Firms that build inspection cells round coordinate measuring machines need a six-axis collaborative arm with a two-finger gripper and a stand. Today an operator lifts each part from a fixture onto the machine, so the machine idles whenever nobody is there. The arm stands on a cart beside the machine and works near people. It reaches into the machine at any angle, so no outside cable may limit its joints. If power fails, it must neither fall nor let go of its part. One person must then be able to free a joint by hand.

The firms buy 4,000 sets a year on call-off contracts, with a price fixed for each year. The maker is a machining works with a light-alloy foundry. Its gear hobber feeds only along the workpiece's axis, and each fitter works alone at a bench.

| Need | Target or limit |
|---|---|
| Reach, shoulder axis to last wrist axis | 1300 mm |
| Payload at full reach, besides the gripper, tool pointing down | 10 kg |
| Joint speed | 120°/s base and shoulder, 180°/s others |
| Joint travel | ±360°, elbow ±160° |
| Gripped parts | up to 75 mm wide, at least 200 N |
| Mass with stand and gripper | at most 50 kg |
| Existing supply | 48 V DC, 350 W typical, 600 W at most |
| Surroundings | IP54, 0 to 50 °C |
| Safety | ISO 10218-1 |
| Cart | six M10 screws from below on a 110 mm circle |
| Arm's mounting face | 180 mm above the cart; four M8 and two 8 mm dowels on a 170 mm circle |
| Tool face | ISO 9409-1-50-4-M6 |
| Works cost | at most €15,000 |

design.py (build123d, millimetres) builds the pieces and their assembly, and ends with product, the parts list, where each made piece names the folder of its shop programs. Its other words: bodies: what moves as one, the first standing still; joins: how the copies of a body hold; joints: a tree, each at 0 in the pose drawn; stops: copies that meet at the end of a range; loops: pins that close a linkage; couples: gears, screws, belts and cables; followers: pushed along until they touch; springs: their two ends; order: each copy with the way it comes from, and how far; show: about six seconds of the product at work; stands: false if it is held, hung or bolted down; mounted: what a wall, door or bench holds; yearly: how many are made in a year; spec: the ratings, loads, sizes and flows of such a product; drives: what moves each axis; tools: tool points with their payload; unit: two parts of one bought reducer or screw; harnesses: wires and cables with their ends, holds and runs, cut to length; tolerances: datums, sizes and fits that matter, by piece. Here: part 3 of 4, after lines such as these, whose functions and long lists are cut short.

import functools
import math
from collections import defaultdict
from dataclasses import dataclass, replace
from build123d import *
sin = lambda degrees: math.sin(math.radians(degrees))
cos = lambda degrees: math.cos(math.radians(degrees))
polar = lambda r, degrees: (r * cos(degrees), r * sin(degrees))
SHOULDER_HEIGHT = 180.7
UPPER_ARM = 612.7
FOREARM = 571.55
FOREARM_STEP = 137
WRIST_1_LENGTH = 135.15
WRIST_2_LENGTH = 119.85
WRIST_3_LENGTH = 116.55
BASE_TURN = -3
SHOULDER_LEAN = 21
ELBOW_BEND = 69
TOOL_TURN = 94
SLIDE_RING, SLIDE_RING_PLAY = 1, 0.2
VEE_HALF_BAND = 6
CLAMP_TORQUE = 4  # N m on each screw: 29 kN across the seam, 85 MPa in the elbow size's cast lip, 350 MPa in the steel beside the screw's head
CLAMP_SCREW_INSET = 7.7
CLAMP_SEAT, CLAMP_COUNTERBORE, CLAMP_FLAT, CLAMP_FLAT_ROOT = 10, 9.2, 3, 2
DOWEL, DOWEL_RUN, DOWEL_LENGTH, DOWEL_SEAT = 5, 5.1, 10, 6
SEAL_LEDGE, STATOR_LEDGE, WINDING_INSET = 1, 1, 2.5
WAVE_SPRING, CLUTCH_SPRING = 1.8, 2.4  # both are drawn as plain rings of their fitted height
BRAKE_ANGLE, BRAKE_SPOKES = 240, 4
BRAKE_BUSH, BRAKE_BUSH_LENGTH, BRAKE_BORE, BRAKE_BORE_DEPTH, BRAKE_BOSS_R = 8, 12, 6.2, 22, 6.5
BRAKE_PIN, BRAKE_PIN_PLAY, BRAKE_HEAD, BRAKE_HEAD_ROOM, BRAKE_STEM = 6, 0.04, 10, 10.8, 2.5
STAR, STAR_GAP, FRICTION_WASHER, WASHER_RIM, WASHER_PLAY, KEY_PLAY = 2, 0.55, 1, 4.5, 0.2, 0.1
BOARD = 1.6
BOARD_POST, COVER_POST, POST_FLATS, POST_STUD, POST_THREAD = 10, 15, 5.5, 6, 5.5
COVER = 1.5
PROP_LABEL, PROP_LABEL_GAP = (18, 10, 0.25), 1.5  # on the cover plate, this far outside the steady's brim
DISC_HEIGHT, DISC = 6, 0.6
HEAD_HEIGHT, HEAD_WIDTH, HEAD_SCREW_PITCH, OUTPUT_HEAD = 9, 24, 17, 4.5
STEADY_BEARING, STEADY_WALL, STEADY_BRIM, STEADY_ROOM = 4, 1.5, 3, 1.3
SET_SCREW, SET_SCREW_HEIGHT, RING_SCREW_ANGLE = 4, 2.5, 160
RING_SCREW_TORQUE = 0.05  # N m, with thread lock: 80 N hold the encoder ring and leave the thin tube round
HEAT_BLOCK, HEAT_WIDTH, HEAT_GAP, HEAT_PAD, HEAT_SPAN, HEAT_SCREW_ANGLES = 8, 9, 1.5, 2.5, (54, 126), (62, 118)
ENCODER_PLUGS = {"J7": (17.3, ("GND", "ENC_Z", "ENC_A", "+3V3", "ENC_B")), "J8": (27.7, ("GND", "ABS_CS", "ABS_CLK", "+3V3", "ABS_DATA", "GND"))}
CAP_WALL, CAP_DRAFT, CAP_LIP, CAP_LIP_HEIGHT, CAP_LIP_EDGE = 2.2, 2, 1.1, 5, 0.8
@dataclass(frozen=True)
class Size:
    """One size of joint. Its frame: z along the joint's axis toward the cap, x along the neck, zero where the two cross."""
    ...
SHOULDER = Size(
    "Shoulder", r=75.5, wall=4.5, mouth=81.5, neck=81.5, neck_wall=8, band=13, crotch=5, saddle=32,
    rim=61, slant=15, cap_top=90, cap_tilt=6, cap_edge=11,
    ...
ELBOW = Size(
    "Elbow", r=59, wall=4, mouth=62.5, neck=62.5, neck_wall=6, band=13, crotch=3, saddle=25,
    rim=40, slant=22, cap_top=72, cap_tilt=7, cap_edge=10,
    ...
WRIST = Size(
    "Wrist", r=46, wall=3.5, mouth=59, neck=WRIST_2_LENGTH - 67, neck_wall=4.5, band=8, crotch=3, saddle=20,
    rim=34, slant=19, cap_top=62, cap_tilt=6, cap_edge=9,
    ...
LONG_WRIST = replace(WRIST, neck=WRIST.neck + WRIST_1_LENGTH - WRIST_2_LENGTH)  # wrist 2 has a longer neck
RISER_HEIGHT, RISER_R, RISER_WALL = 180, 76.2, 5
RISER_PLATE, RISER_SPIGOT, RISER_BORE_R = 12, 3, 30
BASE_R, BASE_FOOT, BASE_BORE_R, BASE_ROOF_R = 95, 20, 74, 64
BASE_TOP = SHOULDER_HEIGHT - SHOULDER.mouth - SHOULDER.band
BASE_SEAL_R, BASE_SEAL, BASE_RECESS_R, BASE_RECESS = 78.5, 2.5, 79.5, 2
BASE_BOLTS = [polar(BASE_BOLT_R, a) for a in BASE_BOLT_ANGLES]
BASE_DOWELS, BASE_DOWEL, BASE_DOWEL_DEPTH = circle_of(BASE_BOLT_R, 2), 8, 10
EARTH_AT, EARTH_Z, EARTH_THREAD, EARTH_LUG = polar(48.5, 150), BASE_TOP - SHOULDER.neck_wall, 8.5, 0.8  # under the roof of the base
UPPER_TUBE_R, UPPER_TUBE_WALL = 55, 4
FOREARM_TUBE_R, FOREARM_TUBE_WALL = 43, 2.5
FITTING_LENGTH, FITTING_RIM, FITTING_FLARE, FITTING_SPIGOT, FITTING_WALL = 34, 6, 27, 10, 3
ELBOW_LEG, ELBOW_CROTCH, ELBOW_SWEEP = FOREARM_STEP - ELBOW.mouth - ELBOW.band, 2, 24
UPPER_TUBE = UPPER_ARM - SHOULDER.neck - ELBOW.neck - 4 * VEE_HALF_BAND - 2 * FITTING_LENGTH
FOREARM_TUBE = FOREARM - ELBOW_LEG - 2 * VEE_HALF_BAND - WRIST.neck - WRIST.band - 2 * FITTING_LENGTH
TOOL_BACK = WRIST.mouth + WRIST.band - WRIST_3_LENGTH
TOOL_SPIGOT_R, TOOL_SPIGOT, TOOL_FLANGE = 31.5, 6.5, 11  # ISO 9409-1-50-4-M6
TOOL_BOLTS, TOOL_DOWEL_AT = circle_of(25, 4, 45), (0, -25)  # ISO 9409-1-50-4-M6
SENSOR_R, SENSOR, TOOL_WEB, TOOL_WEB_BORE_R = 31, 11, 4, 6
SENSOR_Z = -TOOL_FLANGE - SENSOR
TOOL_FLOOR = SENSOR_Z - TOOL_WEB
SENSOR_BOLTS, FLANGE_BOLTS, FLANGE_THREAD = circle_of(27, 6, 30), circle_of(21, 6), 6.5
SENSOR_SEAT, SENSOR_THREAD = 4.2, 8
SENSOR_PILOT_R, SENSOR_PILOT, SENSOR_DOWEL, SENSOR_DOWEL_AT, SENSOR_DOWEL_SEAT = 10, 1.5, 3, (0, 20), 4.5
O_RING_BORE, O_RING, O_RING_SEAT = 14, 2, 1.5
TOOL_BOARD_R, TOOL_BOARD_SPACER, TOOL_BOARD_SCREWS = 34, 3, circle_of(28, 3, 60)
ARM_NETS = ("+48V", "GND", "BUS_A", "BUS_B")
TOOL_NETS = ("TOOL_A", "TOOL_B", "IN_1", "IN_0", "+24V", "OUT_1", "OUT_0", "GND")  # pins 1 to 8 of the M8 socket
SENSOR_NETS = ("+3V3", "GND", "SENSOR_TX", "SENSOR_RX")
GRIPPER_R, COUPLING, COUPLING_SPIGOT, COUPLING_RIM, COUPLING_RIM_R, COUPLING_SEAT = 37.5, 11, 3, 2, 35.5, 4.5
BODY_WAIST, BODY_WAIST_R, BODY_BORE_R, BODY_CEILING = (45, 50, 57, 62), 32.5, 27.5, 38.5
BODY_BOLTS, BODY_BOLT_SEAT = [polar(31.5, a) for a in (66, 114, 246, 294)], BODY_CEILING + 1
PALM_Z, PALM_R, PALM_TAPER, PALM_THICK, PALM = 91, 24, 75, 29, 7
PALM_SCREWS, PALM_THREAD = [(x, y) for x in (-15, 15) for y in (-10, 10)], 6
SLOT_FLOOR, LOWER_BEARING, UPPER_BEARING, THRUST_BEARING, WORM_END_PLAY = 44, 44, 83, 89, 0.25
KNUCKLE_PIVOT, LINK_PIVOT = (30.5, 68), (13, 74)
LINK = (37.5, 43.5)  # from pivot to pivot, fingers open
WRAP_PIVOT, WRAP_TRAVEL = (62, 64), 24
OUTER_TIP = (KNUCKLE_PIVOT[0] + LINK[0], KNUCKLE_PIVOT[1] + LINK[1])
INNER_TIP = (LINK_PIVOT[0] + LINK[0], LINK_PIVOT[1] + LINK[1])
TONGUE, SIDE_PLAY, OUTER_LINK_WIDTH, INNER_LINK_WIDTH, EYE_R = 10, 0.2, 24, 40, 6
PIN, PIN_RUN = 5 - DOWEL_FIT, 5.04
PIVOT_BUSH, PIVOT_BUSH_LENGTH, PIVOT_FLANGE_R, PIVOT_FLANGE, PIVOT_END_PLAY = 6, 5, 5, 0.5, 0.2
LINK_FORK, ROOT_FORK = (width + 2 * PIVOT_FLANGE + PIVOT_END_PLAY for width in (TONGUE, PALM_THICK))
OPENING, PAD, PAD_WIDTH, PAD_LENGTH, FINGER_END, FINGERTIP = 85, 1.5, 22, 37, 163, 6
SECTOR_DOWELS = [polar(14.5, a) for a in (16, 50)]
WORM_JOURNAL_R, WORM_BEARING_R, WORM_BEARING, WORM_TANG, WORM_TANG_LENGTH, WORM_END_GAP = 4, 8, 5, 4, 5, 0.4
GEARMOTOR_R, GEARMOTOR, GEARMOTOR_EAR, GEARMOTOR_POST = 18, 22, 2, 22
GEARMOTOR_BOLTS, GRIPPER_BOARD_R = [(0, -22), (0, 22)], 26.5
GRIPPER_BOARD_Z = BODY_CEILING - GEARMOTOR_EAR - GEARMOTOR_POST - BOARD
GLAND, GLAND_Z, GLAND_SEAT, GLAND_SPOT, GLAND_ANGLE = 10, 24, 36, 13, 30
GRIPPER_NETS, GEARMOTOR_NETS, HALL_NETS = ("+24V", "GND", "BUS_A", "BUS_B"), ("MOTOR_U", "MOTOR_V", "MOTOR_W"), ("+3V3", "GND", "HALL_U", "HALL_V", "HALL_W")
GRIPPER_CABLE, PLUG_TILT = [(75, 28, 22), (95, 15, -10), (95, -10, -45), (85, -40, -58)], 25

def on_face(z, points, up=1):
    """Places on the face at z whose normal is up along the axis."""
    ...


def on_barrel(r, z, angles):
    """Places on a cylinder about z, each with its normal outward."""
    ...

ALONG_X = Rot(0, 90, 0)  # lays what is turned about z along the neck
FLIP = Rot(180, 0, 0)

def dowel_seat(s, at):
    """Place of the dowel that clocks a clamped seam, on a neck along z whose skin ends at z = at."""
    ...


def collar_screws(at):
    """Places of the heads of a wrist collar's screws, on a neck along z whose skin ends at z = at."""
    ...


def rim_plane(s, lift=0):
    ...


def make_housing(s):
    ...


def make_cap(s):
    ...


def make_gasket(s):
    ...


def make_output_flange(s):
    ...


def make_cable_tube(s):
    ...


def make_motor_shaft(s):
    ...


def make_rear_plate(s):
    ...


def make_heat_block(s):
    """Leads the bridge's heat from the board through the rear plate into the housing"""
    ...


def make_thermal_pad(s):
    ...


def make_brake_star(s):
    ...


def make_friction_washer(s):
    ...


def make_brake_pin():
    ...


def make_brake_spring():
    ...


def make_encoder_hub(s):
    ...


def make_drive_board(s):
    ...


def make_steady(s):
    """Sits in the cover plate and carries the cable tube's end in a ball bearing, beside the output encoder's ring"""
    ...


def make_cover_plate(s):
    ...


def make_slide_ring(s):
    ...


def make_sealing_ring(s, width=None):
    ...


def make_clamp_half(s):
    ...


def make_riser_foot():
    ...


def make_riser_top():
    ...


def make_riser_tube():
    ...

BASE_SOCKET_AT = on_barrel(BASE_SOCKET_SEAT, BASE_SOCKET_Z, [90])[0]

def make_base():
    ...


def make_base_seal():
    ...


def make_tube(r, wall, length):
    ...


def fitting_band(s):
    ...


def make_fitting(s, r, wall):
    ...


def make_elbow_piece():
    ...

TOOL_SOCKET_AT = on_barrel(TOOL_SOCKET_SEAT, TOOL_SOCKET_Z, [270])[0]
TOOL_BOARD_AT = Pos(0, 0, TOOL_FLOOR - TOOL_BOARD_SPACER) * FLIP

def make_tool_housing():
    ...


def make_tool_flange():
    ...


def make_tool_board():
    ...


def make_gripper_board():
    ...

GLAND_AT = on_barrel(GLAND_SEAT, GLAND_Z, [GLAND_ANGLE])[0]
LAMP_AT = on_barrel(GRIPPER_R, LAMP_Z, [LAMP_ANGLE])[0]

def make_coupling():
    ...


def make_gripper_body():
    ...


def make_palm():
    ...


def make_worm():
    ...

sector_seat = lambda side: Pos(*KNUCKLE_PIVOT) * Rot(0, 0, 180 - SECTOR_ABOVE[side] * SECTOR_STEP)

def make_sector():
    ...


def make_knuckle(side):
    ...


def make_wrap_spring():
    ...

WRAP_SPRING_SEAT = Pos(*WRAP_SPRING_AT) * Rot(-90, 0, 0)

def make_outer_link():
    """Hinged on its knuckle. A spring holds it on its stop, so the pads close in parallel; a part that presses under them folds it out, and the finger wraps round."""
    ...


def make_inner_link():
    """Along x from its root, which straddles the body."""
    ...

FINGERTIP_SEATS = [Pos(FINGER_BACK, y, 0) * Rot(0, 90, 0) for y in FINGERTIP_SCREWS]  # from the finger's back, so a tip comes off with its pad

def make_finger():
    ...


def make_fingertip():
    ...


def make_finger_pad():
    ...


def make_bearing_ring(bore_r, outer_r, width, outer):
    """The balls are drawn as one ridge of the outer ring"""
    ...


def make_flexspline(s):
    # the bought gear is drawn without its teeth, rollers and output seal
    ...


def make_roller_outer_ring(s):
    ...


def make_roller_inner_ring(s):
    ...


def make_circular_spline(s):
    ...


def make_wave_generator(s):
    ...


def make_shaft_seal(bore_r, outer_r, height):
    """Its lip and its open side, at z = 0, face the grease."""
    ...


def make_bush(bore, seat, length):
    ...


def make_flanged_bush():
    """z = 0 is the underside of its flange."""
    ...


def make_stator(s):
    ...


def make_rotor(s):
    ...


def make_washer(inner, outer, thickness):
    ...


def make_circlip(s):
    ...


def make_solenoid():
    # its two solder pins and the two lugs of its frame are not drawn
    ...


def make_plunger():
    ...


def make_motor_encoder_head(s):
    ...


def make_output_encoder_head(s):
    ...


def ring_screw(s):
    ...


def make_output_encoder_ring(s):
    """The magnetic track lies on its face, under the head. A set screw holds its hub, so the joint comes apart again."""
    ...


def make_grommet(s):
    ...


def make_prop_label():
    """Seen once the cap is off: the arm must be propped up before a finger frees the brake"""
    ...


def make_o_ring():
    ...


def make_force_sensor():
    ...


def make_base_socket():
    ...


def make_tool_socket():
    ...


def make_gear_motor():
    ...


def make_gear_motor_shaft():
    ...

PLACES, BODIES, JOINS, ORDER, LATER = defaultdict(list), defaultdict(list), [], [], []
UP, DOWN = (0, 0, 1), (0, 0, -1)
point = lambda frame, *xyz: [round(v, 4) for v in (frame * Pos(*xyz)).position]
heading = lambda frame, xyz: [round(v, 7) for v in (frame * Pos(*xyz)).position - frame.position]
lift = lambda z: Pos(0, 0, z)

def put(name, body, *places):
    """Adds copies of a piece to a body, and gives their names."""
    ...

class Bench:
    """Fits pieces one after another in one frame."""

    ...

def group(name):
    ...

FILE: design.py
@dataclass
class Joint:
    """at: the housing's frame; out: the output's. Each names the body that it belongs to."""

    name: str
    size: Size
    at: Location
    out: Location
    housed_in: str
    turns: str
    speed: float
    limits: tuple

    neck = property(lambda j: j.at * ALONG_X * lift(j.size.neck))


def beyond(neck, s):
    """The frame of the output flange that is fastened to a neck."""
    return neck * lift(s.band + s.mouth)


def carried(out, length):
    """The frame of the wrist housing whose neck is fastened to an output flange."""
    return out * lift(-length) * ALONG_X.inverse()


BASE_AT = lift(RISER_HEIGHT) * Rot(0, 0, BASE_TURN)
AT_1 = lift(RISER_HEIGHT + SHOULDER_HEIGHT) * Rot(0, 0, 180)
OUT_2 = beyond(AT_1 * ALONG_X * lift(SHOULDER.neck), SHOULDER)
AT_2 = OUT_2 * Rot(0, 0, 180 - SHOULDER_LEAN)
AT_3 = AT_2 * Pos(UPPER_ARM, 0, 0) * Rot(0, 0, 180)
ELBOW_AT = AT_3 * lift(-FOREARM_STEP) * Rot(0, 0, 180 - ELBOW_BEND)
AT_4 = ELBOW_AT * Pos(FOREARM, 0, 0) * Rot(0, 180, 0)
OUT_4 = AT_4 * Rot(0, 0, 180)
AT_5 = carried(OUT_4, WRIST_1_LENGTH)
OUT_5 = AT_5 * Rot(0, 0, 90)
AT_6 = carried(OUT_5, WRIST_2_LENGTH)
OUT_6 = AT_6 * Rot(0, 0, -TOOL_TURN)
TOOL_AT = OUT_6 * lift(-WRIST_3_LENGTH) * FLIP
JOINTS = [
    Joint("base", SHOULDER, AT_1, beyond(BASE_AT * lift(BASE_TOP), SHOULDER), "shoulder", "ground", 120, (-360, 360)),
    Joint("shoulder", SHOULDER, AT_2, OUT_2, "upper arm", "shoulder", 120, (-360, 360)),
    Joint("elbow", ELBOW, AT_3, beyond(ELBOW_AT * lift(ELBOW_LEG), ELBOW), "upper arm", "forearm", 180, (ELBOW_BEND - 160, ELBOW_BEND + 160)),  # the module turns on, but the links would meet
    Joint("wrist 1", WRIST, AT_4, OUT_4, "forearm", "wrist 1 link", 180, (-360, 360)),
    Joint("wrist 2", LONG_WRIST, AT_5, OUT_5, "wrist 1 link", "wrist 2 link", 180, (-360, 360)),
    Joint("wrist 3", WRIST, AT_6, OUT_6, "wrist 2 link", "tool", 180, (-360, 360)),
]

def build_joint(j):
    """One joint, built aside: motor, gear, brake, board, encoders, cover plate."""
    s, n, deep = j.size, j.size.name, j.size.r - j.size.gear_face + 20

    def benches(steps):
        return Bench(j.at, j.housed_in, steps), Bench(j.at, f"{j.name} rotor", steps)

    def bearing(z, way):
        outer, inner = fixed.set(f"{n} motor bearing outer ring", lift(z)) + rotor.set(f"{n} motor bearing inner ring", lift(z))
        fixed.bring([outer, inner], way)
        JOINS.append([inner, shaft, "press"])

    fixed, rotor = benches(group(f"{j.name} shaft"))
    shaft = rotor.fit(f"{n} motor shaft")
    j.rotor = rotor.fit(f"{n} rotor", travel=deep, to=(shaft, "glue"))
    bearing(s.front_bearing, DOWN)
    bearing(s.rear_bearing, UP)

    fixed, _ = benches(group(f"{j.name} board"))
    j.board = fixed.fit(f"{n} drive board", lift(s.board_z))
    coil = Pos(*s.brake_at, s.board_top) * Rot(0, 0, BRAKE_ANGLE)
    j.solenoid = fixed.set(f"{n} brake solenoid", coil) + put(f"{n} brake plunger", f"{j.name} brake plunger", j.at * coil)
    fixed.bring(j.solenoid)
    JOINS.append([j.solenoid[0], j.board, "solder"])

    fixed, _ = benches(group(f"{j.name} steady"))
    steady = fixed.fit(f"{n} tube steady")
    rings = fixed.set(f"{n} tube bearing outer ring", lift(s.steady_z)) + put(f"{n} tube bearing inner ring", j.turns, j.out * lift(s.steady_z))
    fixed.bring(rings, DOWN)
    JOINS.append([rings[0], steady, "glue"])

    output = Bench(j.out, j.turns, group(f"{j.name} flange"))
    j.flange = output.fit(f"{n} output flange")
    output.fit(f"{n} inner shaft seal", lift(s.gear_face) * FLIP, to=(j.flange, "press"))  # keeps the grease out of the hollow shaft

    steps = group(j.name)
    (fixed, rotor), output = benches(steps), Bench(j.out, j.turns, steps)
    j.housing = fixed.fit("Long wrist housing" if s is LONG_WRIST else f"{n} housing")
    fixed.fit(f"{n} shaft seal", lift(s.gear_top), way=DOWN, to=(j.housing, "press"))
    fixed.fit("Brake bush", Pos(*s.brake_at, s.sleeve_top - BRAKE_BUSH_LENGTH), travel=deep, to=(j.housing, "press"))
    j.stator = fixed.fit(f"{n} stator", travel=deep, to=(j.housing, "glue"))
    fixed.bring([f"@{j.name} shaft"], travel=deep)
    fixed.fit(f"{n} bearing wave washer", lift(s.rear_bearing + s.bearing_h))
    fixed.fit(f"{n} rear plate")
    fixed.fit("Countersunk screw M3x10", *on_face(s.plate_top, s.plate_screws))

    gear = fixed.set(f"{n} flexspline") + fixed.set(f"{n} crossed roller outer ring") + output.set(f"{n} crossed roller inner ring") + output.set(f"{n} circular spline") + rotor.set(f"{n} wave generator")
    fixed.bring(gear, DOWN)
    j.flexspline, *_, j.spline, j.generator = gear
    JOINS.append([j.generator, shaft, "press"])  # with the shaft's tail on the anvil; the gear's screws are drawn up while the shaft turns, so that it centres on the generator
    rotor.fit(f"{n} circlip", lift(s.generator_clip_z), way=DOWN)
    fixed.fit(f"Cap screw M{s.bolt}x{s.bolt_length}", *on_face(s.roller_z + 1, s.fixed_bolts, -1), way=DOWN)
    fixed.fit(f"{n} slide ring", lift(-s.mouth - SLIDE_RING), way=DOWN)
    output.bring([f"@{j.name} flange"], DOWN)
    output.fit(f"Cap screw M{s.bolt}x{s.bolt_length}", *on_face(s.output_seat, s.output_bolts, -1), way=DOWN)
    output.fit(f"{n} cable tube", way=DOWN, travel=deep, to=(j.flange, "glue"))

    pin, star, plunger = (Bench(j.at, f"{j.name} brake {part}", steps) for part in ("pin", "star", "plunger"))
    j.spring = fixed.fit("Brake spring", Pos(*s.brake_at, s.sleeve_top - BRAKE_BORE_DEPTH), travel=deep)
    j.pin = pin.fit("Brake pin", Pos(*s.brake_at, s.sleeve_top), travel=deep)
    rotor.fit(f"{n} friction washer", lift(s.brake_z))
    j.star = star.fit(f"{n} brake star", lift(s.brake_z + FRICTION_WASHER))
    j.washer = rotor.fit(f"{n} friction washer", lift(s.brake_z + FRICTION_WASHER + STAR))
    rotor.fit(f"{n} brake wave washer", lift(s.circlip_z - CLUTCH_SPRING))
    rotor.fit(f"{n} circlip", lift(s.circlip_z))

    fixed.fit(f"Standoff M3x{BOARD_POST}", *on_face(s.plate_top, s.posts + s.head_screws))
    if s.clamped:
        block = fixed.fit(f"{n} heat block", lift(s.plate_top))
        fixed.fit("Countersunk screw M3x12", *on_face(s.plate_top + HEAT_BLOCK, s.heat_screws))
        fixed.fit(f"{n} thermal pad", lift(s.plate_top + HEAT_BLOCK), to=(block, "glue"))
    fixed.bring([f"@{j.name} board"])
    hub = rotor.fit(f"{n} encoder hub")
    rotor.drive(f"Set screw M3x{SET_SCREW}", on_barrel(s.end_r - s.flat + SET_SCREW, s.board_top + SET_SCREW_HEIGHT, [180]), travel=6)
    head = lift(s.board_top) * Rot(0, 0, s.head_angle)
    disc = rotor.set(f"{n} encoder disc", lift(s.board_top + DISC_HEIGHT))
    j.heads = fixed.set(f"{n} motor encoder head", head)
    fixed.bring(disc + j.heads)
    JOINS.append([disc[0], hub, "glue"])
    reader = Bench(j.at * Rot(0, 0, RING_SCREW_ANGLE), j.turns, steps)
    reader.fit(f"{n} output encoder ring")
    reader.drive(f"Set screw M3x{SET_SCREW}, {RING_SCREW_TORQUE} N m", [ring_screw(s)], travel=6)
    j.heads = [*j.heads, fixed.fit(f"{n} output encoder head", head * lift(HEAD_HEIGHT))]
    fixed.fit("Cap screw M3x20", *on_face(s.board_top + HEAD_HEIGHT + OUTPUT_HEAD, s.head_screws))
    fixed.fit(f"Standoff M3x{COVER_POST}", *on_face(s.board_top, s.posts))
    j.cover = fixed.fit(f"{n} cover plate", lift(s.cover_z))
    label_r = s.steady_r + STEADY_WALL + STEADY_BRIM + PROP_LABEL_GAP + PROP_LABEL[0] / 2
    fixed.fit("Prop label", Rot(0, 0, 90 if s.clamped else s.post_angles[0]) * Pos(label_r, 0, s.cover_top), to=(j.cover, "glue"))
    fixed.fit(f"Standoff M3x{s.cap_post}", *on_face(s.cover_top, s.posts))
    fixed.bring([f"@{j.name} steady"])  # it centres itself on the tube as its bond cures, and afterwards lifts off with the cover plate
    JOINS.append([steady, j.cover, "glue"])
    j.grommet = fixed.fit(f"{n} grommet", lift(s.grommet_z))  # slit, and laid round the wires once they are threaded

    closing = Bench(j.at, j.housed_in, LATER)
    closing.fit(f"{n} cap gasket", rim_plane(s).location, to=(j.housing, "glue"))
    j.cap = closing.fit(f"{n} cap")
    closing.fit("Button screw M3x6", *on_face(s.well_z + CAP_WALL, s.posts), travel=30)


def fasten(s, neck, body, housing, mate, arrive, ring_name=None):
    """Closes the seam between a housing's neck and its mate. arrive brings whichever of the two is new."""
    bench = Bench(neck, body, ORDER)
    arrive(bench)
    if s.clamped:
        sides = [lift(VEE_HALF_BAND) * Rot(0, 0, a) for a in (0, 180)]
        halves = [bench.fit(f"{s.name} clamp half", side, way=heading(side, (0, 1, 0)), travel=s.r) for side in sides]
        JOINS.extend([half, other, "clamp"] for half in halves for other in (housing, mate))
        bench.drive(f"Cap screw M5x20, {CLAMP_TORQUE} N m", [side * Pos(s.r - CLAMP_SCREW_INSET, CLAMP_SEAT, 0) * Rot(-90, 0, 0) for side in sides], travel=50)
    else:
        bench.drive("Countersunk screw M3x10", collar_screws(0))
    seal = bench.set(ring_name or f"{s.name} sealing ring")
    LATER.append({"put": seal, "in_place": "opened"})  # a closed ring, slipped over the link beforehand and drawn onto the seam last


def dowel(s, neck, body, housing, steps):
    Bench(neck, body, steps).fit("Dowel 5x10", dowel_seat(s, 0) * lift(-DOWEL_LENGTH / 2), travel=15, to=(housing, "press"))


def build_tube(name, body, near, far, sizes):
    """A tube with a fitting welded into each end. Both seams are turned and drilled after welding, so the axes at its ends lie parallel."""
    bench = Bench(near, body, group(name))
    first = bench.fit(f"{name} {sizes[0].name.lower()} fitting")
    tube = bench.fit(f"{name} tube", lift(fitting_band(sizes[0]) + FITTING_LENGTH), travel=30, to=(first, "weld"))
    return first, bench.fit(f"{name} {sizes[1].name.lower()} fitting", near.inverse() * far, travel=30, to=(tube, "weld"))


def build_tool():
    bench = Bench(TOOL_AT, "tool", group("sensor"))
    flange = bench.fit("Tool flange")
    bench.fit("Dowel 3x8", Pos(*SENSOR_DOWEL_AT, -TOOL_FLANGE - TOOL_WEB), way=DOWN, to=(flange, "press"))
    bench.fit("Force torque sensor", way=DOWN)
    bench.fit("Cap screw M4x12", *on_face(SENSOR_Z + SENSOR_SEAT, FLANGE_BOLTS, -1), way=DOWN)
    bench = Bench(TOOL_AT, "tool", group("tool"))
    housing = bench.fit("Tool housing")
    bench.fit("Dowel 3x8", Pos(*SENSOR_DOWEL_AT, TOOL_FLOOR), to=(housing, "press"))
    bench.fit("Sensor O-ring", lift(SENSOR_Z - O_RING_SEAT / 2))
    bench.bring(["@sensor"])
    bench.fit("Countersunk screw M4x10", *on_face(TOOL_FLOOR, SENSOR_BOLTS, -1), way=DOWN)
    board = Bench(TOOL_AT * TOOL_BOARD_AT, "tool", bench.steps)
    board.fit("Board spacer", *on_face(-TOOL_BOARD_SPACER, TOOL_BOARD_SCREWS))
    board.fit("Tool board")
    board.fit("Button screw M3x8", *on_face(BOARD, TOOL_BOARD_SCREWS))
    bench.drive("Tool socket", [TOOL_SOCKET_AT])


SIDES = {"right": TOOL_AT * Rot(90, 0, 0), "left": TOOL_AT * Rot(0, 0, 180) * Rot(90, 0, 0)}


INNER_LINK_AT = Pos(*LINK_PIVOT) * Rot(0, 0, math.degrees(math.atan2(LINK[1], LINK[0])))


def build_gripper():
    both_sides = lambda pivots, z: [Pos(*pivot) * face * lift(z) for pivot in pivots for face in (Location(), FLIP)]
    inner = {}
    for side, frame in SIDES.items():
        bench = Bench(frame, f"{side} knuckle", group(f"{side} knuckle"))
        knuckle = bench.fit(f"{side.title()} knuckle")
        sector = bench.fit("Worm wheel sector", sector_seat(side), way=DOWN)
        dowels = bench.drive("Dowel 4x10", [sector_seat(side) * Pos(x, y, -TONGUE / 2) for x, y in SECTOR_DOWELS], to=(knuckle, "press"))
        JOINS.extend([dowel, sector, "press"] for dowel in dowels)
        bench.fit("Knuckle bush", Pos(*KNUCKLE_PIVOT, -TONGUE / 2), to=(knuckle, "press"))
        bench.drive("Pivot bush", both_sides([WRAP_PIVOT], TONGUE / 2), to=(knuckle, "press"))
        bench = Bench(frame, f"{side} link", group(f"{side} link"))
        inner[side] = bench.fit("Inner link", INNER_LINK_AT)
        bench.drive("Pivot bush", both_sides([LINK_PIVOT], -ROOT_FORK / 2), travel=10, to=(inner[side], "press"))
        bench = Bench(frame, f"{side} finger", group(f"{side} finger"))
        finger = bench.fit("Finger")
        bench.drive("Pivot bush", both_sides([INNER_TIP, OUTER_TIP], TONGUE / 2), to=(finger, "press"))
    steps = group("gripper")
    bench, worm = Bench(TOOL_AT, "tool", steps), Bench(TOOL_AT, "worm", steps)
    body = bench.fit("Gripper body")
    for z in (LOWER_BEARING, UPPER_BEARING):
        rings = bench.set("Worm bearing outer ring", lift(z)) + worm.set("Worm bearing inner ring", lift(z))
        bench.bring(rings)
        JOINS.append([rings[1], "Worm-1", "press"])
        if z == LOWER_BEARING:
            worm.fit("Worm")
    worm.fit("Bearing spacer", lift(UPPER_BEARING + WORM_BEARING))
    rings = bench.set("Thrust bearing housing ring", lift(THRUST_BEARING)) + worm.set("Thrust bearing shaft ring", lift(THRUST_BEARING))  # takes the grip's 1100 N
    bench.bring(rings)
    motor = bench.set("Gripper gear motor") + worm.set("Gripper gear motor shaft")
    bench.bring(motor, DOWN)
    bench.fit(f"Standoff M3x{GEARMOTOR_POST}", *on_face(BODY_CEILING - GEARMOTOR_EAR, GEARMOTOR_BOLTS, -1), way=DOWN)
    bench.drive("Cable gland", [GLAND_AT])
    bench.drive("Light guide", [LAMP_AT], to=(body, "glue"))
    bench.fit("Gripper board", lift(GRIPPER_BOARD_Z), way=DOWN)
    bench.fit("Button screw M3x6", *on_face(GRIPPER_BOARD_Z, GEARMOTOR_BOLTS, -1), way=DOWN)
    for side, frame in SIDES.items():
        Bench(frame, f"{side} knuckle", steps).bring([f"@{side} knuckle"], (1, 0, 0))
        Bench(frame, "tool", steps).fit("Dowel 5x28", Pos(*KNUCKLE_PIVOT, -14), to=(body, "press"))
    bench.fit("Palm", lift(PALM_Z))  # over 3 g of synthetic worm gear grease
    bench.fit("Countersunk screw M3x12", *on_face(PALM_Z + PALM, PALM_SCREWS))
    for side, frame in SIDES.items():
        fixed, coupler, link, finger = (Bench(frame, name, steps) for name in ("tool", f"{side} outer link", f"{side} link", f"{side} finger"))
        Bench(frame, f"{side} knuckle", steps).fit("Finger spring", WRAP_SPRING_SEAT, way=(0, 1, 0))
        outer = coupler.fit("Outer link", way=(0, 1, 0))
        coupler.fit("Dowel 5x24", Pos(*WRAP_PIVOT, -12), to=(outer, "press"))
        link.bring([f"@{side} link"], (0, 1, 0))
        fixed.drive("Dowel 5x14", [Pos(*LINK_PIVOT) * face * lift(INNER_LINK_WIDTH / 2 - 14) for face in (Location(), FLIP)], to=(body, "press"))
        finger.bring([f"@{side} finger"], (0, 1, 0))
        coupler.fit("Dowel 5x24", Pos(*OUTER_TIP, -12), to=(outer, "press"))
        link.fit("Dowel 5x36", Pos(*INNER_TIP, -18), to=(inner[side], "press"))
        seat = Pos(OPENING / 2 + PAD + FINGERTIP, FINGER_END, 0) * Rot(0, -90, 0) * Rot(0, 0, -90)
        tip = finger.drive("Fingertip", [seat])[0]
        finger.drive("Countersunk screw M3x12", FINGERTIP_SEATS)
        finger.drive("Finger pad", [seat * lift(FINGERTIP)], to=(tip, "glue"))


def build_arm():
    j1, j2, j3, j4, j5, j6 = JOINTS
    base_neck, elbow_in, elbow_out = BASE_AT * lift(BASE_TOP), ELBOW_AT * lift(ELBOW_LEG), ELBOW_AT * ALONG_X * lift(ELBOW_LEG)
    bench = Bench(BASE_AT, "ground", [])
    base = bench.fit("Base")
    bench.drive("Base socket", [BASE_SOCKET_AT], travel=40)
    bench.drive("Cap screw M4x8, earth", on_face(EARTH_Z - EARTH_LUG, [EARTH_AT], -1))
    ground = Bench(BASE_AT, "ground", ORDER)
    foot = ground.fit("Riser foot", lift(-RISER_HEIGHT))
    tube = ground.fit("Riser tube", lift(RISER_PLATE - RISER_HEIGHT), to=(foot, "weld"))
    top = ground.fit("Riser top", FLIP, to=(tube, "weld"))
    ground.fit("Dowel 8x16", *on_face(-8, BASE_DOWELS), to=(top, "press"))
    seal = ground.fit("Base seal")
    group("foot").extend(bench.steps)
    ground.bring(["@foot"])
    JOINS.append([base, seal, "glue"])
    ground.fit("Cap screw M8x30", *on_face(BASE_FOOT, BASE_BOLTS), travel=110)
    dowel(SHOULDER, base_neck, "ground", base, ORDER)

    for j in JOINTS:
        build_joint(j)
        if j.size.clamped:
            dowel(j.size, j.neck, j.housed_in, j.housing, ORDER[-1]["steps"])
    upper = build_tube("Upper arm", "upper arm", j2.neck, j3.neck, (SHOULDER, ELBOW))
    fore = build_tube("Forearm", "forearm", elbow_out, j4.neck, (ELBOW, WRIST))
    steps = group("elbow piece")
    elbow = Bench(ELBOW_AT, "forearm", steps).fit("Elbow piece")
    for neck in (elbow_in, elbow_out):
        dowel(ELBOW, neck, "forearm", elbow, steps)
    build_tool()
    build_gripper()

    arrives = lambda name, way: lambda bench: bench.bring([f"@{name}"], way, 30)
    fasten(SHOULDER, base_neck, "ground", base, j1.flange, arrives("base", UP))
    fasten(SHOULDER, j1.neck, "shoulder", j1.housing, j2.flange, arrives("shoulder", UP))
    fasten(SHOULDER, j2.neck, "upper arm", j2.housing, upper[0], arrives("Upper arm", UP))
    fasten(ELBOW, j3.neck, "upper arm", j3.housing, upper[1], arrives("elbow", DOWN))
    fasten(ELBOW, elbow_in, "forearm", elbow, j3.flange, arrives("elbow piece", DOWN))
    fasten(ELBOW, elbow_out, "forearm", elbow, fore[0], arrives("Forearm", UP))
    fasten(WRIST, j4.neck, "forearm", j4.housing, fore[1], arrives("wrist 1", DOWN), "Forearm sealing ring")
    fasten(WRIST, j5.neck, "wrist 1 link", j5.housing, j4.flange, arrives("wrist 2", DOWN))
    fasten(WRIST, j6.neck, "wrist 2 link", j6.housing, j5.flange, arrives("wrist 3", DOWN))
    fasten(WRIST, TOOL_AT * lift(TOOL_BACK) * FLIP, "tool", "Tool housing-1", j6.flange, arrives("tool", DOWN))
    ORDER.extend(LATER)

    tool = Bench(TOOL_AT, "tool", ORDER)
    tool.fit("Dowel 6x20", Pos(*TOOL_DOWEL_AT, -10), to=("Tool flange-1", "press"))  # m6 in H7 is only a push fit; sensor and gripper shut it in
    tool.fit("Gripper coupling")
    tool.fit("Cap screw M6x12, thread lock", *on_face(COUPLING_SEAT, TOOL_BOLTS))
    tool.bring(["@gripper"])
    tool.fit("Cap screw M4x35", *on_face(BODY_BOLT_SEAT, BODY_BOLTS))


build_arm()


# ================================================================ wiring
# 48 V, 7.5 A as a rule and 12.5 A at most, comes fused from the cabinet, whose controller plans each move within those 600 W and the wrists' share within 6 A.
# It runs with the twisted RS-485 pair from the base socket through each joint's centre, from drive board to drive board, to the tool board.
# A 6.3 A fuse on the elbow's board guards the AWG18 and 0.5 mm2 wires beyond it; its outlet J1 is a Mini-Fit, which neither the inlet's nor the motor's JST VH plug fits.
# The socket's earth lead is screwed to the base; the seams' faces are bare metal.
# Drive board: 12 V for the gate drivers, and from it, by a second step-down converter, 3.3 V 0.25 A for logic and encoders, 0.15 A of the 12 V in all; its bridge feeds the motor through J5; the solenoid is soldered to it; the encoder heads plug into J7 and J8.
# Motor currents, rms, rated and peak: base and shoulder 14 and 17 A, elbow 9.7 and 11.3 A, wrists 3 and 4 A.
# Stop: the drives brake the arm, and within 0.5 s the cabinet cuts the 48 V and both channels' run messages; only on a fault do the pins rise at speed.
# Each drive board has two processors, which both read bus, encoders and currents and check each other.
# The first blocks the bridge and one brake switch; the second stops the pulses that keep the gate supply on, which blocks the bridge and opens the other brake switch.
# It reads that supply back, and proves at each start that it can cut it. Either alone lets the brake pin rise, even while a falling link feeds the rail.
# Tool board: 24 V 1 A for the M8 socket, 3.3 V for the logic and the force sensor (J3). Gripper board: three-phase bridge (J2) and Hall inputs (J3) of the gear motor.
# A full grip chops 5 A into its 0.7 ohm for 0.2 s, which takes 20 W or 0.85 A from the rail; the worm then holds it without current. It opens on a quarter of that current.
HARNESSES = []
# Each joint and each tube has its own wire set. A joint's set is threaded on the bench and stays with it; its far plugs pass the next neck, or meet a plug pair in the base or the elbow piece.
# Only the grommet grips it. The fine-stranded PTFE wires lie loose from there to those plugs: a full turn twists them by 1200 degrees a metre in base and shoulder, 1900 in the wrists, 70% of what they bear.
CENTRE_LENGTHS = {"Shoulder": (66, 72), "Elbow": (49, 58), "Wrist": (45, 53)}  # free, from the grommet: to the power plug, to the bus plug


def harness(name, after, *parts, **more):
    """Each part gives ends, holds and runs."""
    HARNESSES.append({"name": name, "after": after, "ends": {key: end for ends, _, _ in parts for key, end in ends.items()},
                      "holds": {key: hold for _, holds, _ in parts for key, hold in holds.items()}, "runs": [run for *_, runs in parts for run in runs], **more})


def plug(board, ref, threaded=True):
    """threaded: its housing goes on after the wires have passed a bore."""
    return {"board": board, "ref": ref, **({"fitted_in_place": True} if threaded else {})}


def plug_pair(kind, copy, frame, mate):
    """Both halves of an inline pair: the one whose wires leave along the frame's z, and the one that it mates."""
    half = lambda way: {"on": copy, "by": kind, "at": point(frame, 0, 0, 0), "out": heading(frame, way), "row": heading(frame, (1, 0, 0))}
    return half(UP) | {"mates": mate}, half(DOWN)


def leads(copy, frame, z, way=DOWN):
    return {"on": copy, "by": "lead", "at": point(frame, 0, 0, z), "out": heading(frame, way)}


def plug_rise(s, ref):
    """How much taller than the others the shoulder size's 20 A plugs are."""
    return 13 if s is SHOULDER and ref in ("J1", "J2", "J5") else 0


def from_grommet(j):
    """From the grommet over the cover plate to the board."""
    s, (power, bus) = j.size, CENTRE_LENGTHS[j.size.name]
    arch = lambda ref: point(j.at, *polar(0.55 * s.plugs[ref][0], s.plugs[ref][1]), s.cover_top + 14 + 0.4 * plug_rise(s, ref))
    last = {"after": j.grommet}
    return ({"centre power": plug(j.board, "J1") | last, "centre bus": plug(j.board, "J3") | last},
            {"grommet": {"by": j.grommet, "at": point(j.at, 0, 0, s.grommet_z + COVER / 2), "along": heading(j.at, UP), **last}},
            [["grommet", power, arch("J1"), "centre power"], {"via": ["grommet", bus, arch("J3"), "centre bus"], "cover": "twisted"}])


def up_the_tube(j, side=0):
    """Into the cable tube's mouth and up to the grommet. side: 1 and -1 for two pairs that lie side by side."""
    s = j.size
    return [*(point(j.out, 0, side * s.tube_bore_r / 2.5, z) for z in (s.flange_front - 6, s.flange_front + 4, s.stack_z)), "grommet"]


def over_the_edge(j, ref, y):
    """From a plug over the board's straight edge and down into the neck."""
    s, (px, py), x = j.size, polar(*j.size.plugs[ref]), j.size.board_chord + (4 if j.size.clamped else 2.5)
    return [point(j.at, (px + x) / 2, (py + y) / 2, s.board_top + (18 if ref == "J4" else 24) + plug_rise(s, ref)), point(j.at, x, y, s.board_top + 8), point(j.at, x, y, s.board_z - 6)]


def through_neck(j, to, length, prefix="neck"):
    return ({f"{prefix} power": plug(j.board, "J2", False), f"{prefix} bus": plug(j.board, "J4", False)}, {},
            [[f"{prefix} power", length + plug_rise(j.size, "J2"), *over_the_edge(j, "J2", -5), to], {"via": [f"{prefix} bus", length, *over_the_edge(j, "J4", -13), to], "cover": "twisted"}])


def joint_set(j, neighbour, power, bus, wires):
    """From a joint's board through its centre and the neck that is fastened to it, to that neighbour's board. power, bus: the two pairs' loose lengths."""
    ends = {f"neck {kind}": plug(neighbour.board, ref, False) | {"after": f"@{max(j, neighbour, key=JOINTS.index).name}"} for kind, ref in (("power", "J2"), ("bus", "J4"))}
    runs = [["neck power", power, *over_the_edge(neighbour, "J2", -5), *up_the_tube(j, 1)],
            {"via": ["neck bus", bus, *over_the_edge(neighbour, "J4", -13), *up_the_tube(j, -1)], "cover": "twisted"}]
    harness(j.name.capitalize(), j.cover, from_grommet(j), (ends, {}, runs), wires=wires)


def taped(fitting, neck, s, bore, after):
    """The wires are taped into the mouths of a welded tube before it is fitted."""
    return {"by": "tape", "on": fitting, "after": after, "at": point(neck, 3 - bore, 0, fitting_band(s) + FITTING_LENGTH), "along": heading(neck, UP)}


def power_and_bus(start, end, size, amps, plus=ARM_NETS[0]):
    """start, end: the prefix of a pair of plugs, or one end with four pins."""
    pins = lambda key: [f"{key} {kind}.{k}" for kind in ("power", "bus") for k in (1, 2)] if key in ("centre", "neck", "far", "inline") else [f"{key}.{k}" for k in (1, 2, 3, 4)]
    sizes = (f"{size} PTFE flex red", f"{size} PTFE flex black", "AWG26 PTFE flex white", "AWG26 PTFE flex black")
    return [list(wire) for wire in zip((plus, *ARM_NETS[1:]), pins(start), pins(end), sizes, (amps, amps, 0.05, 0.05))]


def unit_leads(name, after, unit, board, ref, nets, colours, gauge, amps, via):
    """The leads that a bought unit comes with, to a plug on a board."""
    harness(name, after, ({"unit": unit, "board": plug(board, ref)}, {}, [["board", *via, "unit"]]),
            wires=[[net, f"unit.{k}", f"board.{k}", f"AWG{gauge} PTFE {colour}", amps] for k, (net, colour) in enumerate(zip(nets, colours.split()), 1)])


def encoder_leads(j):
    """The optical head's leads leave at its side, the magnetic head's at its top."""
    s = j.size
    head, above = j.at * lift(s.board_top) * Rot(0, 0, s.head_angle), lambda ref, z: point(j.at, *polar(*s.encoder_plugs[ref]), s.board_top + z)
    unit_leads(f"{j.name.capitalize()} motor encoder", j.heads[1], leads(j.heads[0], head * Pos(s.head_r - 8.5, 0, 7) * Rot(90, 0, 0), 6, UP), j.board, "J7", ENCODER_PLUGS["J7"][1],
               "black green yellow red blue", 30, 0.05, [30, above("J7", 11), point(head, s.head_r - 7, -17, 11)])
    unit_leads(f"{j.name.capitalize()} output encoder", j.heads[1], leads(j.heads[1], head * Pos(s.head_r, 0), HEAD_HEIGHT + OUTPUT_HEAD, UP), j.board, "J8", ENCODER_PLUGS["J8"][1],
               "black green yellow red blue brown", 30, 0.1, [48, above("J8", 16), point(head, s.head_r - 2, -12, 22)])


def round_the_motor(*places):
    """Slack in the gripper's body, as (angle, z), for plugging its board before that goes in."""
    return [point(TOOL_AT, *polar((GEARMOTOR_R + BODY_BORE_R) / 2, angle), z) for angle, z in places]


def build_wiring():
    j1, j2, j3, j4, j5, j6 = JOINTS
    for j in JOINTS:
        s = j.size
        gauge, length = {"Shoulder": (14, 105), "Elbow": (16, 78), "Wrist": (22, 75)}[s.name]
        unit_leads(f"{j.name.capitalize()} motor", j.cover, leads(j.stator, j.at * lift(s.stack_top + s.winding / 2) * ALONG_X, s.stator_r - WINDING_INSET, UP), j.board, "J5",
                   ("MOTOR_U", "MOTOR_V", "MOTOR_W"), "green yellow blue", gauge, s.motor_amps, [length, *over_the_edge(j, "J5", 7)])
        encoder_leads(j)
    lug = {"on": "Cap screw M4x8, earth-1", "by": "ring M4", "at": point(BASE_AT, *EARTH_AT, EARTH_Z), "out": heading(BASE_AT, (*polar(1, 50), 0)), "row": heading(BASE_AT, DOWN)}
    harness("Earth", lug["on"], ({"socket": leads("Base socket-1", BASE_AT * BASE_SOCKET_AT * Pos(0, 6), -15), "lug": lug}, {}, [["socket", 75, "lug"]]),
            wires=[["PE", "socket.1", "lug.1", "1.5 mm2 green-yellow"]])
    power, bus = (plug_pair(kind, "Base seal-1", BASE_AT * Pos(x, -10, BASE_SEAL + 3.6) * Rot(90, 0, turn), f"Inlet.inline {name}")
                  for kind, name, x, turn in (("Mega-Fit 2", "power", 48, 90), ("JST SM 2", "bus", -48, 0)))
    harness("Inlet", "Base socket-1", ({"socket": leads("Base socket-1", BASE_AT * BASE_SOCKET_AT, -15), "inline power": power[1] | {"after": "@base"}, "inline bus": bus[1] | {"after": "@base"}}, {},
                                       [["socket", 110, "inline power"], {"via": ["socket", 110, "inline bus"], "cover": "twisted"}]), wires=power_and_bus("socket", "inline", "AWG16", 12.5))
    loop = lambda side: [point(BASE_AT, side * x, y, z) for x, y, z in ((30, -54, 14), (8, -42, 18), (3, -12, 28))]
    harness("Base", j1.cover, from_grommet(j1), ({"inline power": power[0] | {"after": "@base"}, "inline bus": bus[0] | {"after": "@base", "fitted_in_place": True}}, {},
                                                       [["inline power", 330, *loop(1), *up_the_tube(j1, 1)], {"via": ["inline bus", 312, *loop(-1), *up_the_tube(j1, -1)], "cover": "twisted"}]),
            wires=power_and_bus("inline", "centre", "AWG16", 12.5))
    joint_set(j2, j1, 302, 304, power_and_bus("neck", "centre", "AWG16", 12.5))
    tube = UPPER_TUBE_R - UPPER_TUBE_WALL - FITTING_WALL, "Upper arm elbow fitting-1"
    tapes = {"low": taped("Upper arm shoulder fitting-1", j2.neck, SHOULDER, *tube), "high": taped("Upper arm elbow fitting-1", j3.neck, ELBOW, *tube)}
    harness("Upper arm", "@elbow", through_neck(j2, "low", 126), ({}, tapes, [{"via": ["low", UPPER_TUBE // 1 + 8, "high"], "cover": "twisted"}]), through_neck(j3, "high", 130, "far"), wires=power_and_bus("neck", "far", "AWG16", 8))
    tube = FOREARM_TUBE_R - FOREARM_TUBE_WALL - FITTING_WALL, "Forearm wrist fitting-1"
    tapes = {"low": taped("Forearm elbow fitting-1", ELBOW_AT * ALONG_X * lift(ELBOW_LEG) * Rot(0, 0, 180), ELBOW, *tube), "high": taped("Forearm wrist fitting-1", j4.neck, WRIST, *tube)}
    pair = plug_pair("Mini-Fit 1x4", "Forearm elbow fitting-1", ELBOW_AT * ALONG_X * Pos(ELBOW.pilot_r - 8.2, 0, ELBOW_LEG + VEE_HALF_BAND) * Rot(0, 0, 90), "Elbow.pair")
    harness("Elbow", j3.cover, from_grommet(j3), ({"pair": pair[1] | {"after": "@Forearm"}}, {}, [["pair", 237, *up_the_tube(j3)]]), wires=power_and_bus("centre", "pair", "AWG18", 6, "+48V_WRIST>+48V"))
    harness("Forearm", "@wrist 1", ({"pair": pair[0] | {"after": "@Forearm"}}, tapes, [{"via": ["pair", 38, "low"], "cover": "twisted"}, {"via": ["low", FOREARM_TUBE // 1 + 8, "high"], "cover": "twisted"}]),
            through_neck(j4, "high", 110), wires=power_and_bus("pair", "neck", "AWG18", 6))
    joint_set(j4, j5, 198, 200, power_and_bus("centre", "neck", "0.5 mm2", 6))
    joint_set(j5, j6, 190, 183, power_and_bus("centre", "neck", "0.5 mm2", 4))
    slack = [point(TOOL_AT, *at) for at in ((8, 5, -41), (23, -5, -42), (14, -23, -42), (-8, -23, -42), (-19, -6, -41), (-9, 3, -37))]  # the tool end is plugged while held off
    harness("Wrist 3", j6.cover, from_grommet(j6), ({"tool": plug("Tool board-1", "J1", False)}, {}, [["tool", 224, *slack, *up_the_tube(j6)]]),
            wires=power_and_bus("centre", "tool", "0.5 mm2", 0.6))

    unit_leads("Tool socket", "Tool socket-1", leads("Tool socket-1", TOOL_AT * TOOL_SOCKET_AT, -7), "Tool board-1", "J2", TOOL_NETS, "white brown green yellow grey pink blue red", 28, 1, [18])
    unit_leads("Force sensor", "Tool socket-1", leads("Force torque sensor-1", TOOL_AT, SENSOR_Z), "Tool board-1", "J3", SENSOR_NETS, "red black white green", 28, 0.05, [28])
    unit_leads("Gripper inlet", "Light guide-1", leads("Cable gland-1", TOOL_AT * GLAND_AT, -9), "Gripper board-1", "J1", GRIPPER_NETS, "red black white green", 26, 1,
               [75, *round_the_motor((10, 30), (-30, 36), (-70, 33), (-55, 28))])
    unit_leads("Gripper motor", "Light guide-1", leads("Gripper gear motor-1", TOOL_AT * on_barrel(GEARMOTOR_R, 30, [245])[0], 0, UP), "Gripper board-1", "J2", GEARMOTOR_NETS,
               "green yellow blue", 22, 1.7, [58, *round_the_motor((165, 31), (175, 36), (205, 36), (228, 34))])
    unit_leads("Gripper Hall sensors", "Light guide-1", leads("Gripper gear motor-1", TOOL_AT * on_barrel(GEARMOTOR_R, 26, [115])[0], 0, UP), "Gripper board-1", "J3", HALL_NETS,
               "red black green yellow blue", 30, 0.02, [58, *round_the_motor((150, 26), (145, 36), (125, 36), (105, 31))])
    ends = {"plug": {"on": "Tool socket-1", "by": "M8 8", "at": point(TOOL_AT * TOOL_SOCKET_AT, 0, 0, 9), "out": heading(TOOL_AT * TOOL_SOCKET_AT, UP), "exit": heading(TOOL_AT, (cos(PLUG_TILT), 0, -sin(PLUG_TILT)))},
            "gripper": leads("Cable gland-1", TOOL_AT * GLAND_AT, GLAND, UP) | {"by": "mould"}}
    cores = [[net, str(TOOL_NETS.index(net) + 1), str(k), colour, 1 if k < 3 else 0.05] for k, (net, colour) in enumerate(zip(("+24V", "GND", "TOOL_A", "TOOL_B"), ("red", "black", "white", "green")), 1)]
    loop = [point(TOOL_AT, *polar(r, angle), z) for r, angle, z in GRIPPER_CABLE]
    harness("Gripper cable", "@gripper", (ends, {}, [["gripper", 255, *loop, "plug"]]),
            cables=[{"kind": "4x0.25 black robot cable", "d": 4.5, "from": "plug", "to": "gripper", "cores": cores}])


build_wiring()


def copies(name, piece):
    return [place * piece for place in PLACES[name]]


if __name__ == "__main__":
    assembly = Compound(children=[
        *copies("Riser foot", make_riser_foot()),  # Riser foot
        *copies("Riser tube", make_riser_tube()),  # Riser tube
        *copies("Riser top", make_riser_top()),  # Riser top
        *copies("Base", make_base()),  # Base
        *copies("Base seal", make_base_seal()),  # Base seal
        *copies("Base socket", make_base_socket()),  # Base socket
        *copies("Shoulder housing", make_housing(SHOULDER)),  # Shoulder housing
        *copies("Shoulder cap", make_cap(SHOULDER)),  # Shoulder cap
        *copies("Shoulder cap gasket", make_gasket(SHOULDER)),  # Shoulder cap gasket
        *copies("Shoulder output flange", make_output_flange(SHOULDER)),  # Shoulder output flange
        *copies("Shoulder cable tube", make_cable_tube(SHOULDER)),  # Shoulder cable tube
        *copies("Shoulder motor shaft", make_motor_shaft(SHOULDER)),  # Shoulder motor shaft
        *copies("Shoulder rear plate", make_rear_plate(SHOULDER)),  # Shoulder rear plate
        *copies("Shoulder brake star", make_brake_star(SHOULDER)),  # Shoulder brake star

        *copies("Shoulder encoder hub", make_encoder_hub(SHOULDER)),  # Shoulder encoder hub
        *copies("Shoulder drive board", make_drive_board(SHOULDER)),  # Shoulder drive board
        *copies("Shoulder cover plate", make_cover_plate(SHOULDER)),  # Shoulder cover plate
        *copies("Shoulder slide ring", make_slide_ring(SHOULDER)),  # Shoulder slide ring
        *copies("Shoulder sealing ring", make_sealing_ring(SHOULDER)),  # Shoulder sealing ring
        *copies("Shoulder clamp half", make_clamp_half(SHOULDER)),  # Shoulder clamp half
        *copies("Shoulder flexspline", make_flexspline(SHOULDER)),  # Shoulder flexspline
        *copies("Shoulder circular spline", make_circular_spline(SHOULDER)),  # Shoulder circular spline
        *copies("Shoulder wave generator", make_wave_generator(SHOULDER)),  # Shoulder wave generator
        *copies("Shoulder crossed roller outer ring", make_roller_outer_ring(SHOULDER)),  # Shoulder crossed roller outer ring
        *copies("Shoulder crossed roller inner ring", make_roller_inner_ring(SHOULDER)),  # Shoulder crossed roller inner ring
        *copies("Shoulder stator", make_stator(SHOULDER)),  # Shoulder stator
        *copies("Shoulder rotor", make_rotor(SHOULDER)),  # Shoulder rotor
        *copies("Shoulder motor bearing outer ring", make_bearing_ring(SHOULDER.journal_r, SHOULDER.bearing_r, SHOULDER.bearing_h, True)),  # Shoulder motor bearing outer ring
        *copies("Shoulder motor bearing inner ring", make_bearing_ring(SHOULDER.journal_r, SHOULDER.bearing_r, SHOULDER.bearing_h, False)),  # Shoulder motor bearing inner ring
        *copies("Shoulder shaft seal", make_shaft_seal(SHOULDER.journal_r, SHOULDER.seal_r, SHOULDER.seal_h)),  # Shoulder shaft seal
        *copies("Shoulder bearing wave washer", make_washer(SHOULDER.bearing_r - 2.5, SHOULDER.bearing_r - 0.5, WAVE_SPRING)),  # Shoulder bearing wave washer
        *copies("Shoulder brake wave washer", make_washer(SHOULDER.end_r + 0.1, SHOULDER.end_r + 4, CLUTCH_SPRING)),  # Shoulder brake wave washer
        *copies("Shoulder friction washer", make_friction_washer(SHOULDER)),  # Shoulder friction washer
        *copies("Shoulder inner shaft seal", make_shaft_seal(SHOULDER.nose_r, SHOULDER.nose_seal_r, SHOULDER.seal_h)),  # Shoulder inner shaft seal
        *copies("Shoulder circlip", make_circlip(SHOULDER)),  # Shoulder circlip
        *copies("Shoulder brake solenoid", make_solenoid()),  # Shoulder brake solenoid
        *copies("Shoulder brake plunger", make_plunger()),  # Shoulder brake plunger
        *copies("Shoulder encoder disc", make_washer(SHOULDER.end_r, SHOULDER.disc_r, DISC)),  # Shoulder encoder disc
        *copies("Shoulder motor encoder head", make_motor_encoder_head(SHOULDER)),  # Shoulder motor encoder head
        *copies("Shoulder output encoder ring", make_output_encoder_ring(SHOULDER)),  # Shoulder output encoder ring
        *copies("Shoulder output encoder head", make_output_encoder_head(SHOULDER)),  # Shoulder output encoder head
        *copies("Shoulder tube steady", make_steady(SHOULDER)),  # Shoulder tube steady
        *copies("Shoulder tube bearing outer ring", make_bearing_ring(SHOULDER.tube_r, SHOULDER.steady_r, STEADY_BEARING, True)),  # Shoulder tube bearing outer ring
        *copies("Shoulder tube bearing inner ring", make_bearing_ring(SHOULDER.tube_r, SHOULDER.steady_r, STEADY_BEARING, False)),  # Shoulder tube bearing inner ring
        *copies("Shoulder heat block", make_heat_block(SHOULDER)),  # Shoulder heat block
        *copies("Shoulder thermal pad", make_thermal_pad(SHOULDER)),  # Shoulder thermal pad
        *copies("Shoulder grommet", make_grommet(SHOULDER)),  # Shoulder grommet
        *copies("Elbow housing", make_housing(ELBOW)),  # Elbow housing
        *copies("Elbow cap", make_cap(ELBOW)),  # Elbow cap
        *copies("Elbow cap gasket", make_gasket(ELBOW)),  # Elbow cap gasket
        *copies("Elbow output flange", make_output_flange(ELBOW)),  # Elbow output flange
        *copies("Elbow cable tube", make_cable_tube(ELBOW)),  # Elbow cable tube
        *copies("Elbow motor shaft", make_motor_shaft(ELBOW)),  # Elbow motor shaft
        *copies("Elbow rear plate", make_rear_plate(ELBOW)),  # Elbow rear plate
        *copies("Elbow brake star", make_brake_star(ELBOW)),  # Elbow brake star
        *copies("Elbow encoder hub", make_encoder_hub(ELBOW)),  # Elbow encoder hub
        *copies("Elbow drive board", make_drive_board(ELBOW)),  # Elbow drive board
        *copies("Elbow cover plate", make_cover_plate(ELBOW)),  # Elbow cover plate
        *copies("Elbow slide ring", make_slide_ring(ELBOW)),  # Elbow slide ring
        *copies("Elbow sealing ring", make_sealing_ring(ELBOW)),  # Elbow sealing ring
        *copies("Elbow clamp half", make_clamp_half(ELBOW)),  # Elbow clamp half
        *copies("Elbow flexspline", make_flexspline(ELBOW)),  # Elbow flexspline
        *copies("Elbow circular spline", make_circular_spline(ELBOW)),  # Elbow circular spline
        *copies("Elbow wave generator", make_wave_generator(ELBOW)),  # Elbow wave generator
        *copies("Elbow crossed roller outer ring", make_roller_outer_ring(ELBOW)),  # Elbow crossed roller outer ring
        *copies("Elbow crossed roller inner ring", make_roller_inner_ring(ELBOW)),  # Elbow crossed roller inner ring
        *copies("Elbow stator", make_stator(ELBOW)),  # Elbow stator
        *copies("Elbow rotor", make_rotor(ELBOW)),  # Elbow rotor
        *copies("Elbow motor bearing outer ring", make_bearing_ring(ELBOW.journal_r, ELBOW.bearing_r, ELBOW.bearing_h, True)),  # Elbow motor bearing outer ring
        *copies("Elbow motor bearing inner ring", make_bearing_ring(ELBOW.journal_r, ELBOW.bearing_r, ELBOW.bearing_h, False)),  # Elbow motor bearing inner ring
        *copies("Elbow shaft seal", make_shaft_seal(ELBOW.journal_r, ELBOW.seal_r, ELBOW.seal_h)),  # Elbow shaft seal
        *copies("Elbow bearing wave washer", make_washer(ELBOW.bearing_r - 2.5, ELBOW.bearing_r - 0.5, WAVE_SPRING)),  # Elbow bearing wave washer
        *copies("Elbow brake wave washer", make_washer(ELBOW.end_r + 0.1, ELBOW.end_r + 4, CLUTCH_SPRING)),  # Elbow brake wave washer
        *copies("Elbow friction washer", make_friction_washer(ELBOW)),  # Elbow friction washer
        *copies("Elbow inner shaft seal", make_shaft_seal(ELBOW.nose_r, ELBOW.nose_seal_r, ELBOW.seal_h)),  # Elbow inner shaft seal
        *copies("Elbow circlip", make_circlip(ELBOW)),  # Elbow circlip
        *copies("Elbow brake solenoid", make_solenoid()),  # Elbow brake solenoid
        *copies("Elbow brake plunger", make_plunger()),  # Elbow brake plunger
        *copies("Elbow encoder disc", make_washer(ELBOW.end_r, ELBOW.disc_r, DISC)),  # Elbow encoder disc
        *copies("Elbow motor encoder head", make_motor_encoder_head(ELBOW)),  # Elbow motor encoder head
        *copies("Elbow output encoder ring", make_output_encoder_ring(ELBOW)),  # Elbow output encoder ring
        *copies("Elbow output encoder head", make_output_encoder_head(ELBOW)),  # Elbow output encoder head
        *copies("Elbow tube steady", make_steady(ELBOW)),  # Elbow tube steady
        *copies("Elbow tube bearing outer ring", make_bearing_ring(ELBOW.tube_r, ELBOW.steady_r, STEADY_BEARING, True)),  # Elbow tube bearing outer ring
        *copies("Elbow tube bearing inner ring", make_bearing_ring(ELBOW.tube_r, ELBOW.steady_r, STEADY_BEARING, False)),  # Elbow tube bearing inner ring
        *copies("Elbow heat block", make_heat_block(ELBOW)),  # Elbow heat block
        *copies("Elbow thermal pad", make_thermal_pad(ELBOW)),  # Elbow thermal pad
        *copies("Elbow grommet", make_grommet(ELBOW)),  # Elbow grommet
        *copies("Wrist housing", make_housing(WRIST)),  # Wrist housing
        *copies("Wrist cap", make_cap(WRIST)),  # Wrist cap
        *copies("Wrist cap gasket", make_gasket(WRIST)),  # Wrist cap gasket
        *copies("Wrist output flange", make_output_flange(WRIST)),  # Wrist output flange
        *copies("Wrist cable tube", make_cable_tube(WRIST)),  # Wrist cable tube
        *copies("Wrist motor shaft", make_motor_shaft(WRIST)),  # Wrist motor shaft
        *copies("Wrist rear plate", make_rear_plate(WRIST)),  # Wrist rear plate
        *copies("Wrist brake star", make_brake_star(WRIST)),  # Wrist brake star
        *copies("Wrist encoder hub", make_encoder_hub(WRIST)),  # Wrist encoder hub
        *copies("Wrist drive board", make_drive_board(WRIST)),  # Wrist drive board
        *copies("Wrist cover plate", make_cover_plate(WRIST)),  # Wrist cover plate
        *copies("Wrist slide ring", make_slide_ring(WRIST)),  # Wrist slide ring
        *copies("Wrist sealing ring", make_sealing_ring(WRIST)),  # Wrist sealing ring
        *copies("Wrist flexspline", make_flexspline(WRIST)),  # Wrist flexspline
        *copies("Wrist circular spline", make_circular_spline(WRIST)),  # Wrist circular spline
        *copies("Wrist wave generator", make_wave_generator(WRIST)),  # Wrist wave generator
        *copies("Wrist crossed roller outer ring", make_roller_outer_ring(WRIST)),  # Wrist crossed roller outer ring
        *copies("Wrist crossed roller inner ring", make_roller_inner_ring(WRIST)),  # Wrist crossed roller inner ring
        *copies("Wrist stator", make_stator(WRIST)),  # Wrist stator
        *copies("Wrist rotor", make_rotor(WRIST)),  # Wrist rotor
        *copies("Wrist motor bearing outer ring", make_bearing_ring(WRIST.journal_r, WRIST.bearing_r, WRIST.bearing_h, True)),  # Wrist motor bearing outer ring
        *copies("Wrist motor bearing inner ring", make_bearing_ring(WRIST.journal_r, WRIST.bearing_r, WRIST.bearing_h, False)),  # Wrist motor bearing inner ring
        *copies("Wrist shaft seal", make_shaft_seal(WRIST.journal_r, WRIST.seal_r, WRIST.seal_h)),  # Wrist shaft seal
        *copies("Wrist bearing wave washer", make_washer(WRIST.bearing_r - 2.5, WRIST.bearing_r - 0.5, WAVE_SPRING)),  # Wrist bearing wave washer
        *copies("Wrist brake wave washer", make_washer(WRIST.end_r + 0.1, WRIST.end_r + 4, CLUTCH_SPRING)),  # Wrist brake wave washer
        *copies("Wrist friction washer", make_friction_washer(WRIST)),  # Wrist friction washer
        *copies("Wrist inner shaft seal", make_shaft_seal(WRIST.nose_r, WRIST.nose_seal_r, WRIST.seal_h)),  # Wrist inner shaft seal
        *copies("Wrist circlip", make_circlip(WRIST)),  # Wrist circlip
        *copies("Wrist brake solenoid", make_solenoid()),  # Wrist brake solenoid
        *copies("Wrist brake plunger", make_plunger()),  # Wrist brake plunger
        *copies("Wrist encoder disc", make_washer(WRIST.end_r, WRIST.disc_r, DISC)),  # Wrist encoder disc
        *copies("Wrist motor encoder head", make_motor_encoder_head(WRIST)),  # Wrist motor encoder head
        *copies("Wrist output encoder ring", make_output_encoder_ring(WRIST)),  # Wrist output encoder ring
        *copies("Wrist output encoder head", make_output_encoder_head(WRIST)),  # Wrist output encoder head
        *copies("Wrist tube steady", make_steady(WRIST)),  # Wrist tube steady
        *copies("Wrist tube bearing outer ring", make_bearing_ring(WRIST.tube_r, WRIST.steady_r, STEADY_BEARING, True)),  # Wrist tube bearing outer ring
        *copies("Wrist tube bearing inner ring", make_bearing_ring(WRIST.tube_r, WRIST.steady_r, STEADY_BEARING, False)),  # Wrist tube bearing inner ring
        *copies("Wrist grommet", make_grommet(WRIST)),  # Wrist grommet
        *copies("Long wrist housing", make_housing(LONG_WRIST)),  # Long wrist housing
        *copies("Brake pin", make_brake_pin()),  # Brake pin
        *copies("Brake bush", make_bush(BRAKE_PIN, BRAKE_BUSH, BRAKE_BUSH_LENGTH)),  # Brake bush
        *copies("Brake spring", make_brake_spring()),  # Brake spring
        *copies("Prop label", make_prop_label()),  # Prop label
        *copies("Upper arm tube", make_tube(UPPER_TUBE_R, UPPER_TUBE_WALL, UPPER_TUBE)),  # Upper arm tube
        *copies("Upper arm shoulder fitting", make_fitting(SHOULDER, UPPER_TUBE_R, UPPER_TUBE_WALL)),  # Upper arm shoulder fitting
        *copies("Upper arm elbow fitting", make_fitting(ELBOW, UPPER_TUBE_R, UPPER_TUBE_WALL)),  # Upper arm elbow fitting
        *copies("Elbow piece", make_elbow_piece()),  # Elbow piece
        *copies("Forearm tube", make_tube(FOREARM_TUBE_R, FOREARM_TUBE_WALL, FOREARM_TUBE)),  # Forearm tube
        *copies("Forearm elbow fitting", make_fitting(ELBOW, FOREARM_TUBE_R, FOREARM_TUBE_WALL)),  # Forearm elbow fitting
        *copies("Forearm wrist fitting", make_fitting(WRIST, FOREARM_TUBE_R, FOREARM_TUBE_WALL)),  # Forearm wrist fitting
        *copies("Forearm sealing ring", make_sealing_ring(WRIST, WRIST.band)),  # Forearm sealing ring
        *copies("Tool housing", make_tool_housing()),  # Tool housing
        *copies("Tool flange", make_tool_flange()),  # Tool flange
        *copies("Tool board", make_tool_board()),  # Tool board
        *copies("Tool socket", make_tool_socket()),  # Tool socket
        *copies("Force torque sensor", make_force_sensor()),  # Force torque sensor
        *copies("Sensor O-ring", make_o_ring()),  # Sensor O-ring
        *copies("Board spacer", make_washer(1.6, 3, TOOL_BOARD_SPACER)),  # Board spacer
        *copies("Gripper coupling", make_coupling()),  # Gripper coupling
        *copies("Gripper body", make_gripper_body()),  # Gripper body
        *copies("Palm", make_palm()),  # Palm
        *copies("Worm", make_worm()),  # Worm
        *copies("Right knuckle", make_knuckle("right")),  # Right knuckle
        *copies("Left knuckle", make_knuckle("left")),  # Left knuckle
        *copies("Worm wheel sector", make_sector()),  # Worm wheel sector
        *copies("Outer link", make_outer_link()),  # Outer link
        *copies("Inner link", make_inner_link()),  # Inner link
        *copies("Finger", make_finger()),  # Finger
        *copies("Finger spring", make_wrap_spring()),  # Finger spring
        *copies("Knuckle bush", make_bush(PIN_RUN, PIVOT_BUSH, TONGUE)),  # Knuckle bush
        *copies("Pivot bush", make_flanged_bush()),  # Pivot bush
        *copies("Fingertip", make_fingertip()),  # Fingertip
        *copies("Finger pad", make_finger_pad()),  # Finger pad
        *copies("Gripper board", make_gripper_board()),  # Gripper board
        *copies("Gripper gear motor", make_gear_motor()),  # Gripper gear motor
        *copies("Gripper gear motor shaft", make_gear_motor_shaft()),  # Gripper gear motor shaft
        *copies("Worm bearing outer ring", make_bearing_ring(WORM_JOURNAL_R, WORM_BEARING_R, WORM_BEARING, True)),  # Worm bearing outer ring
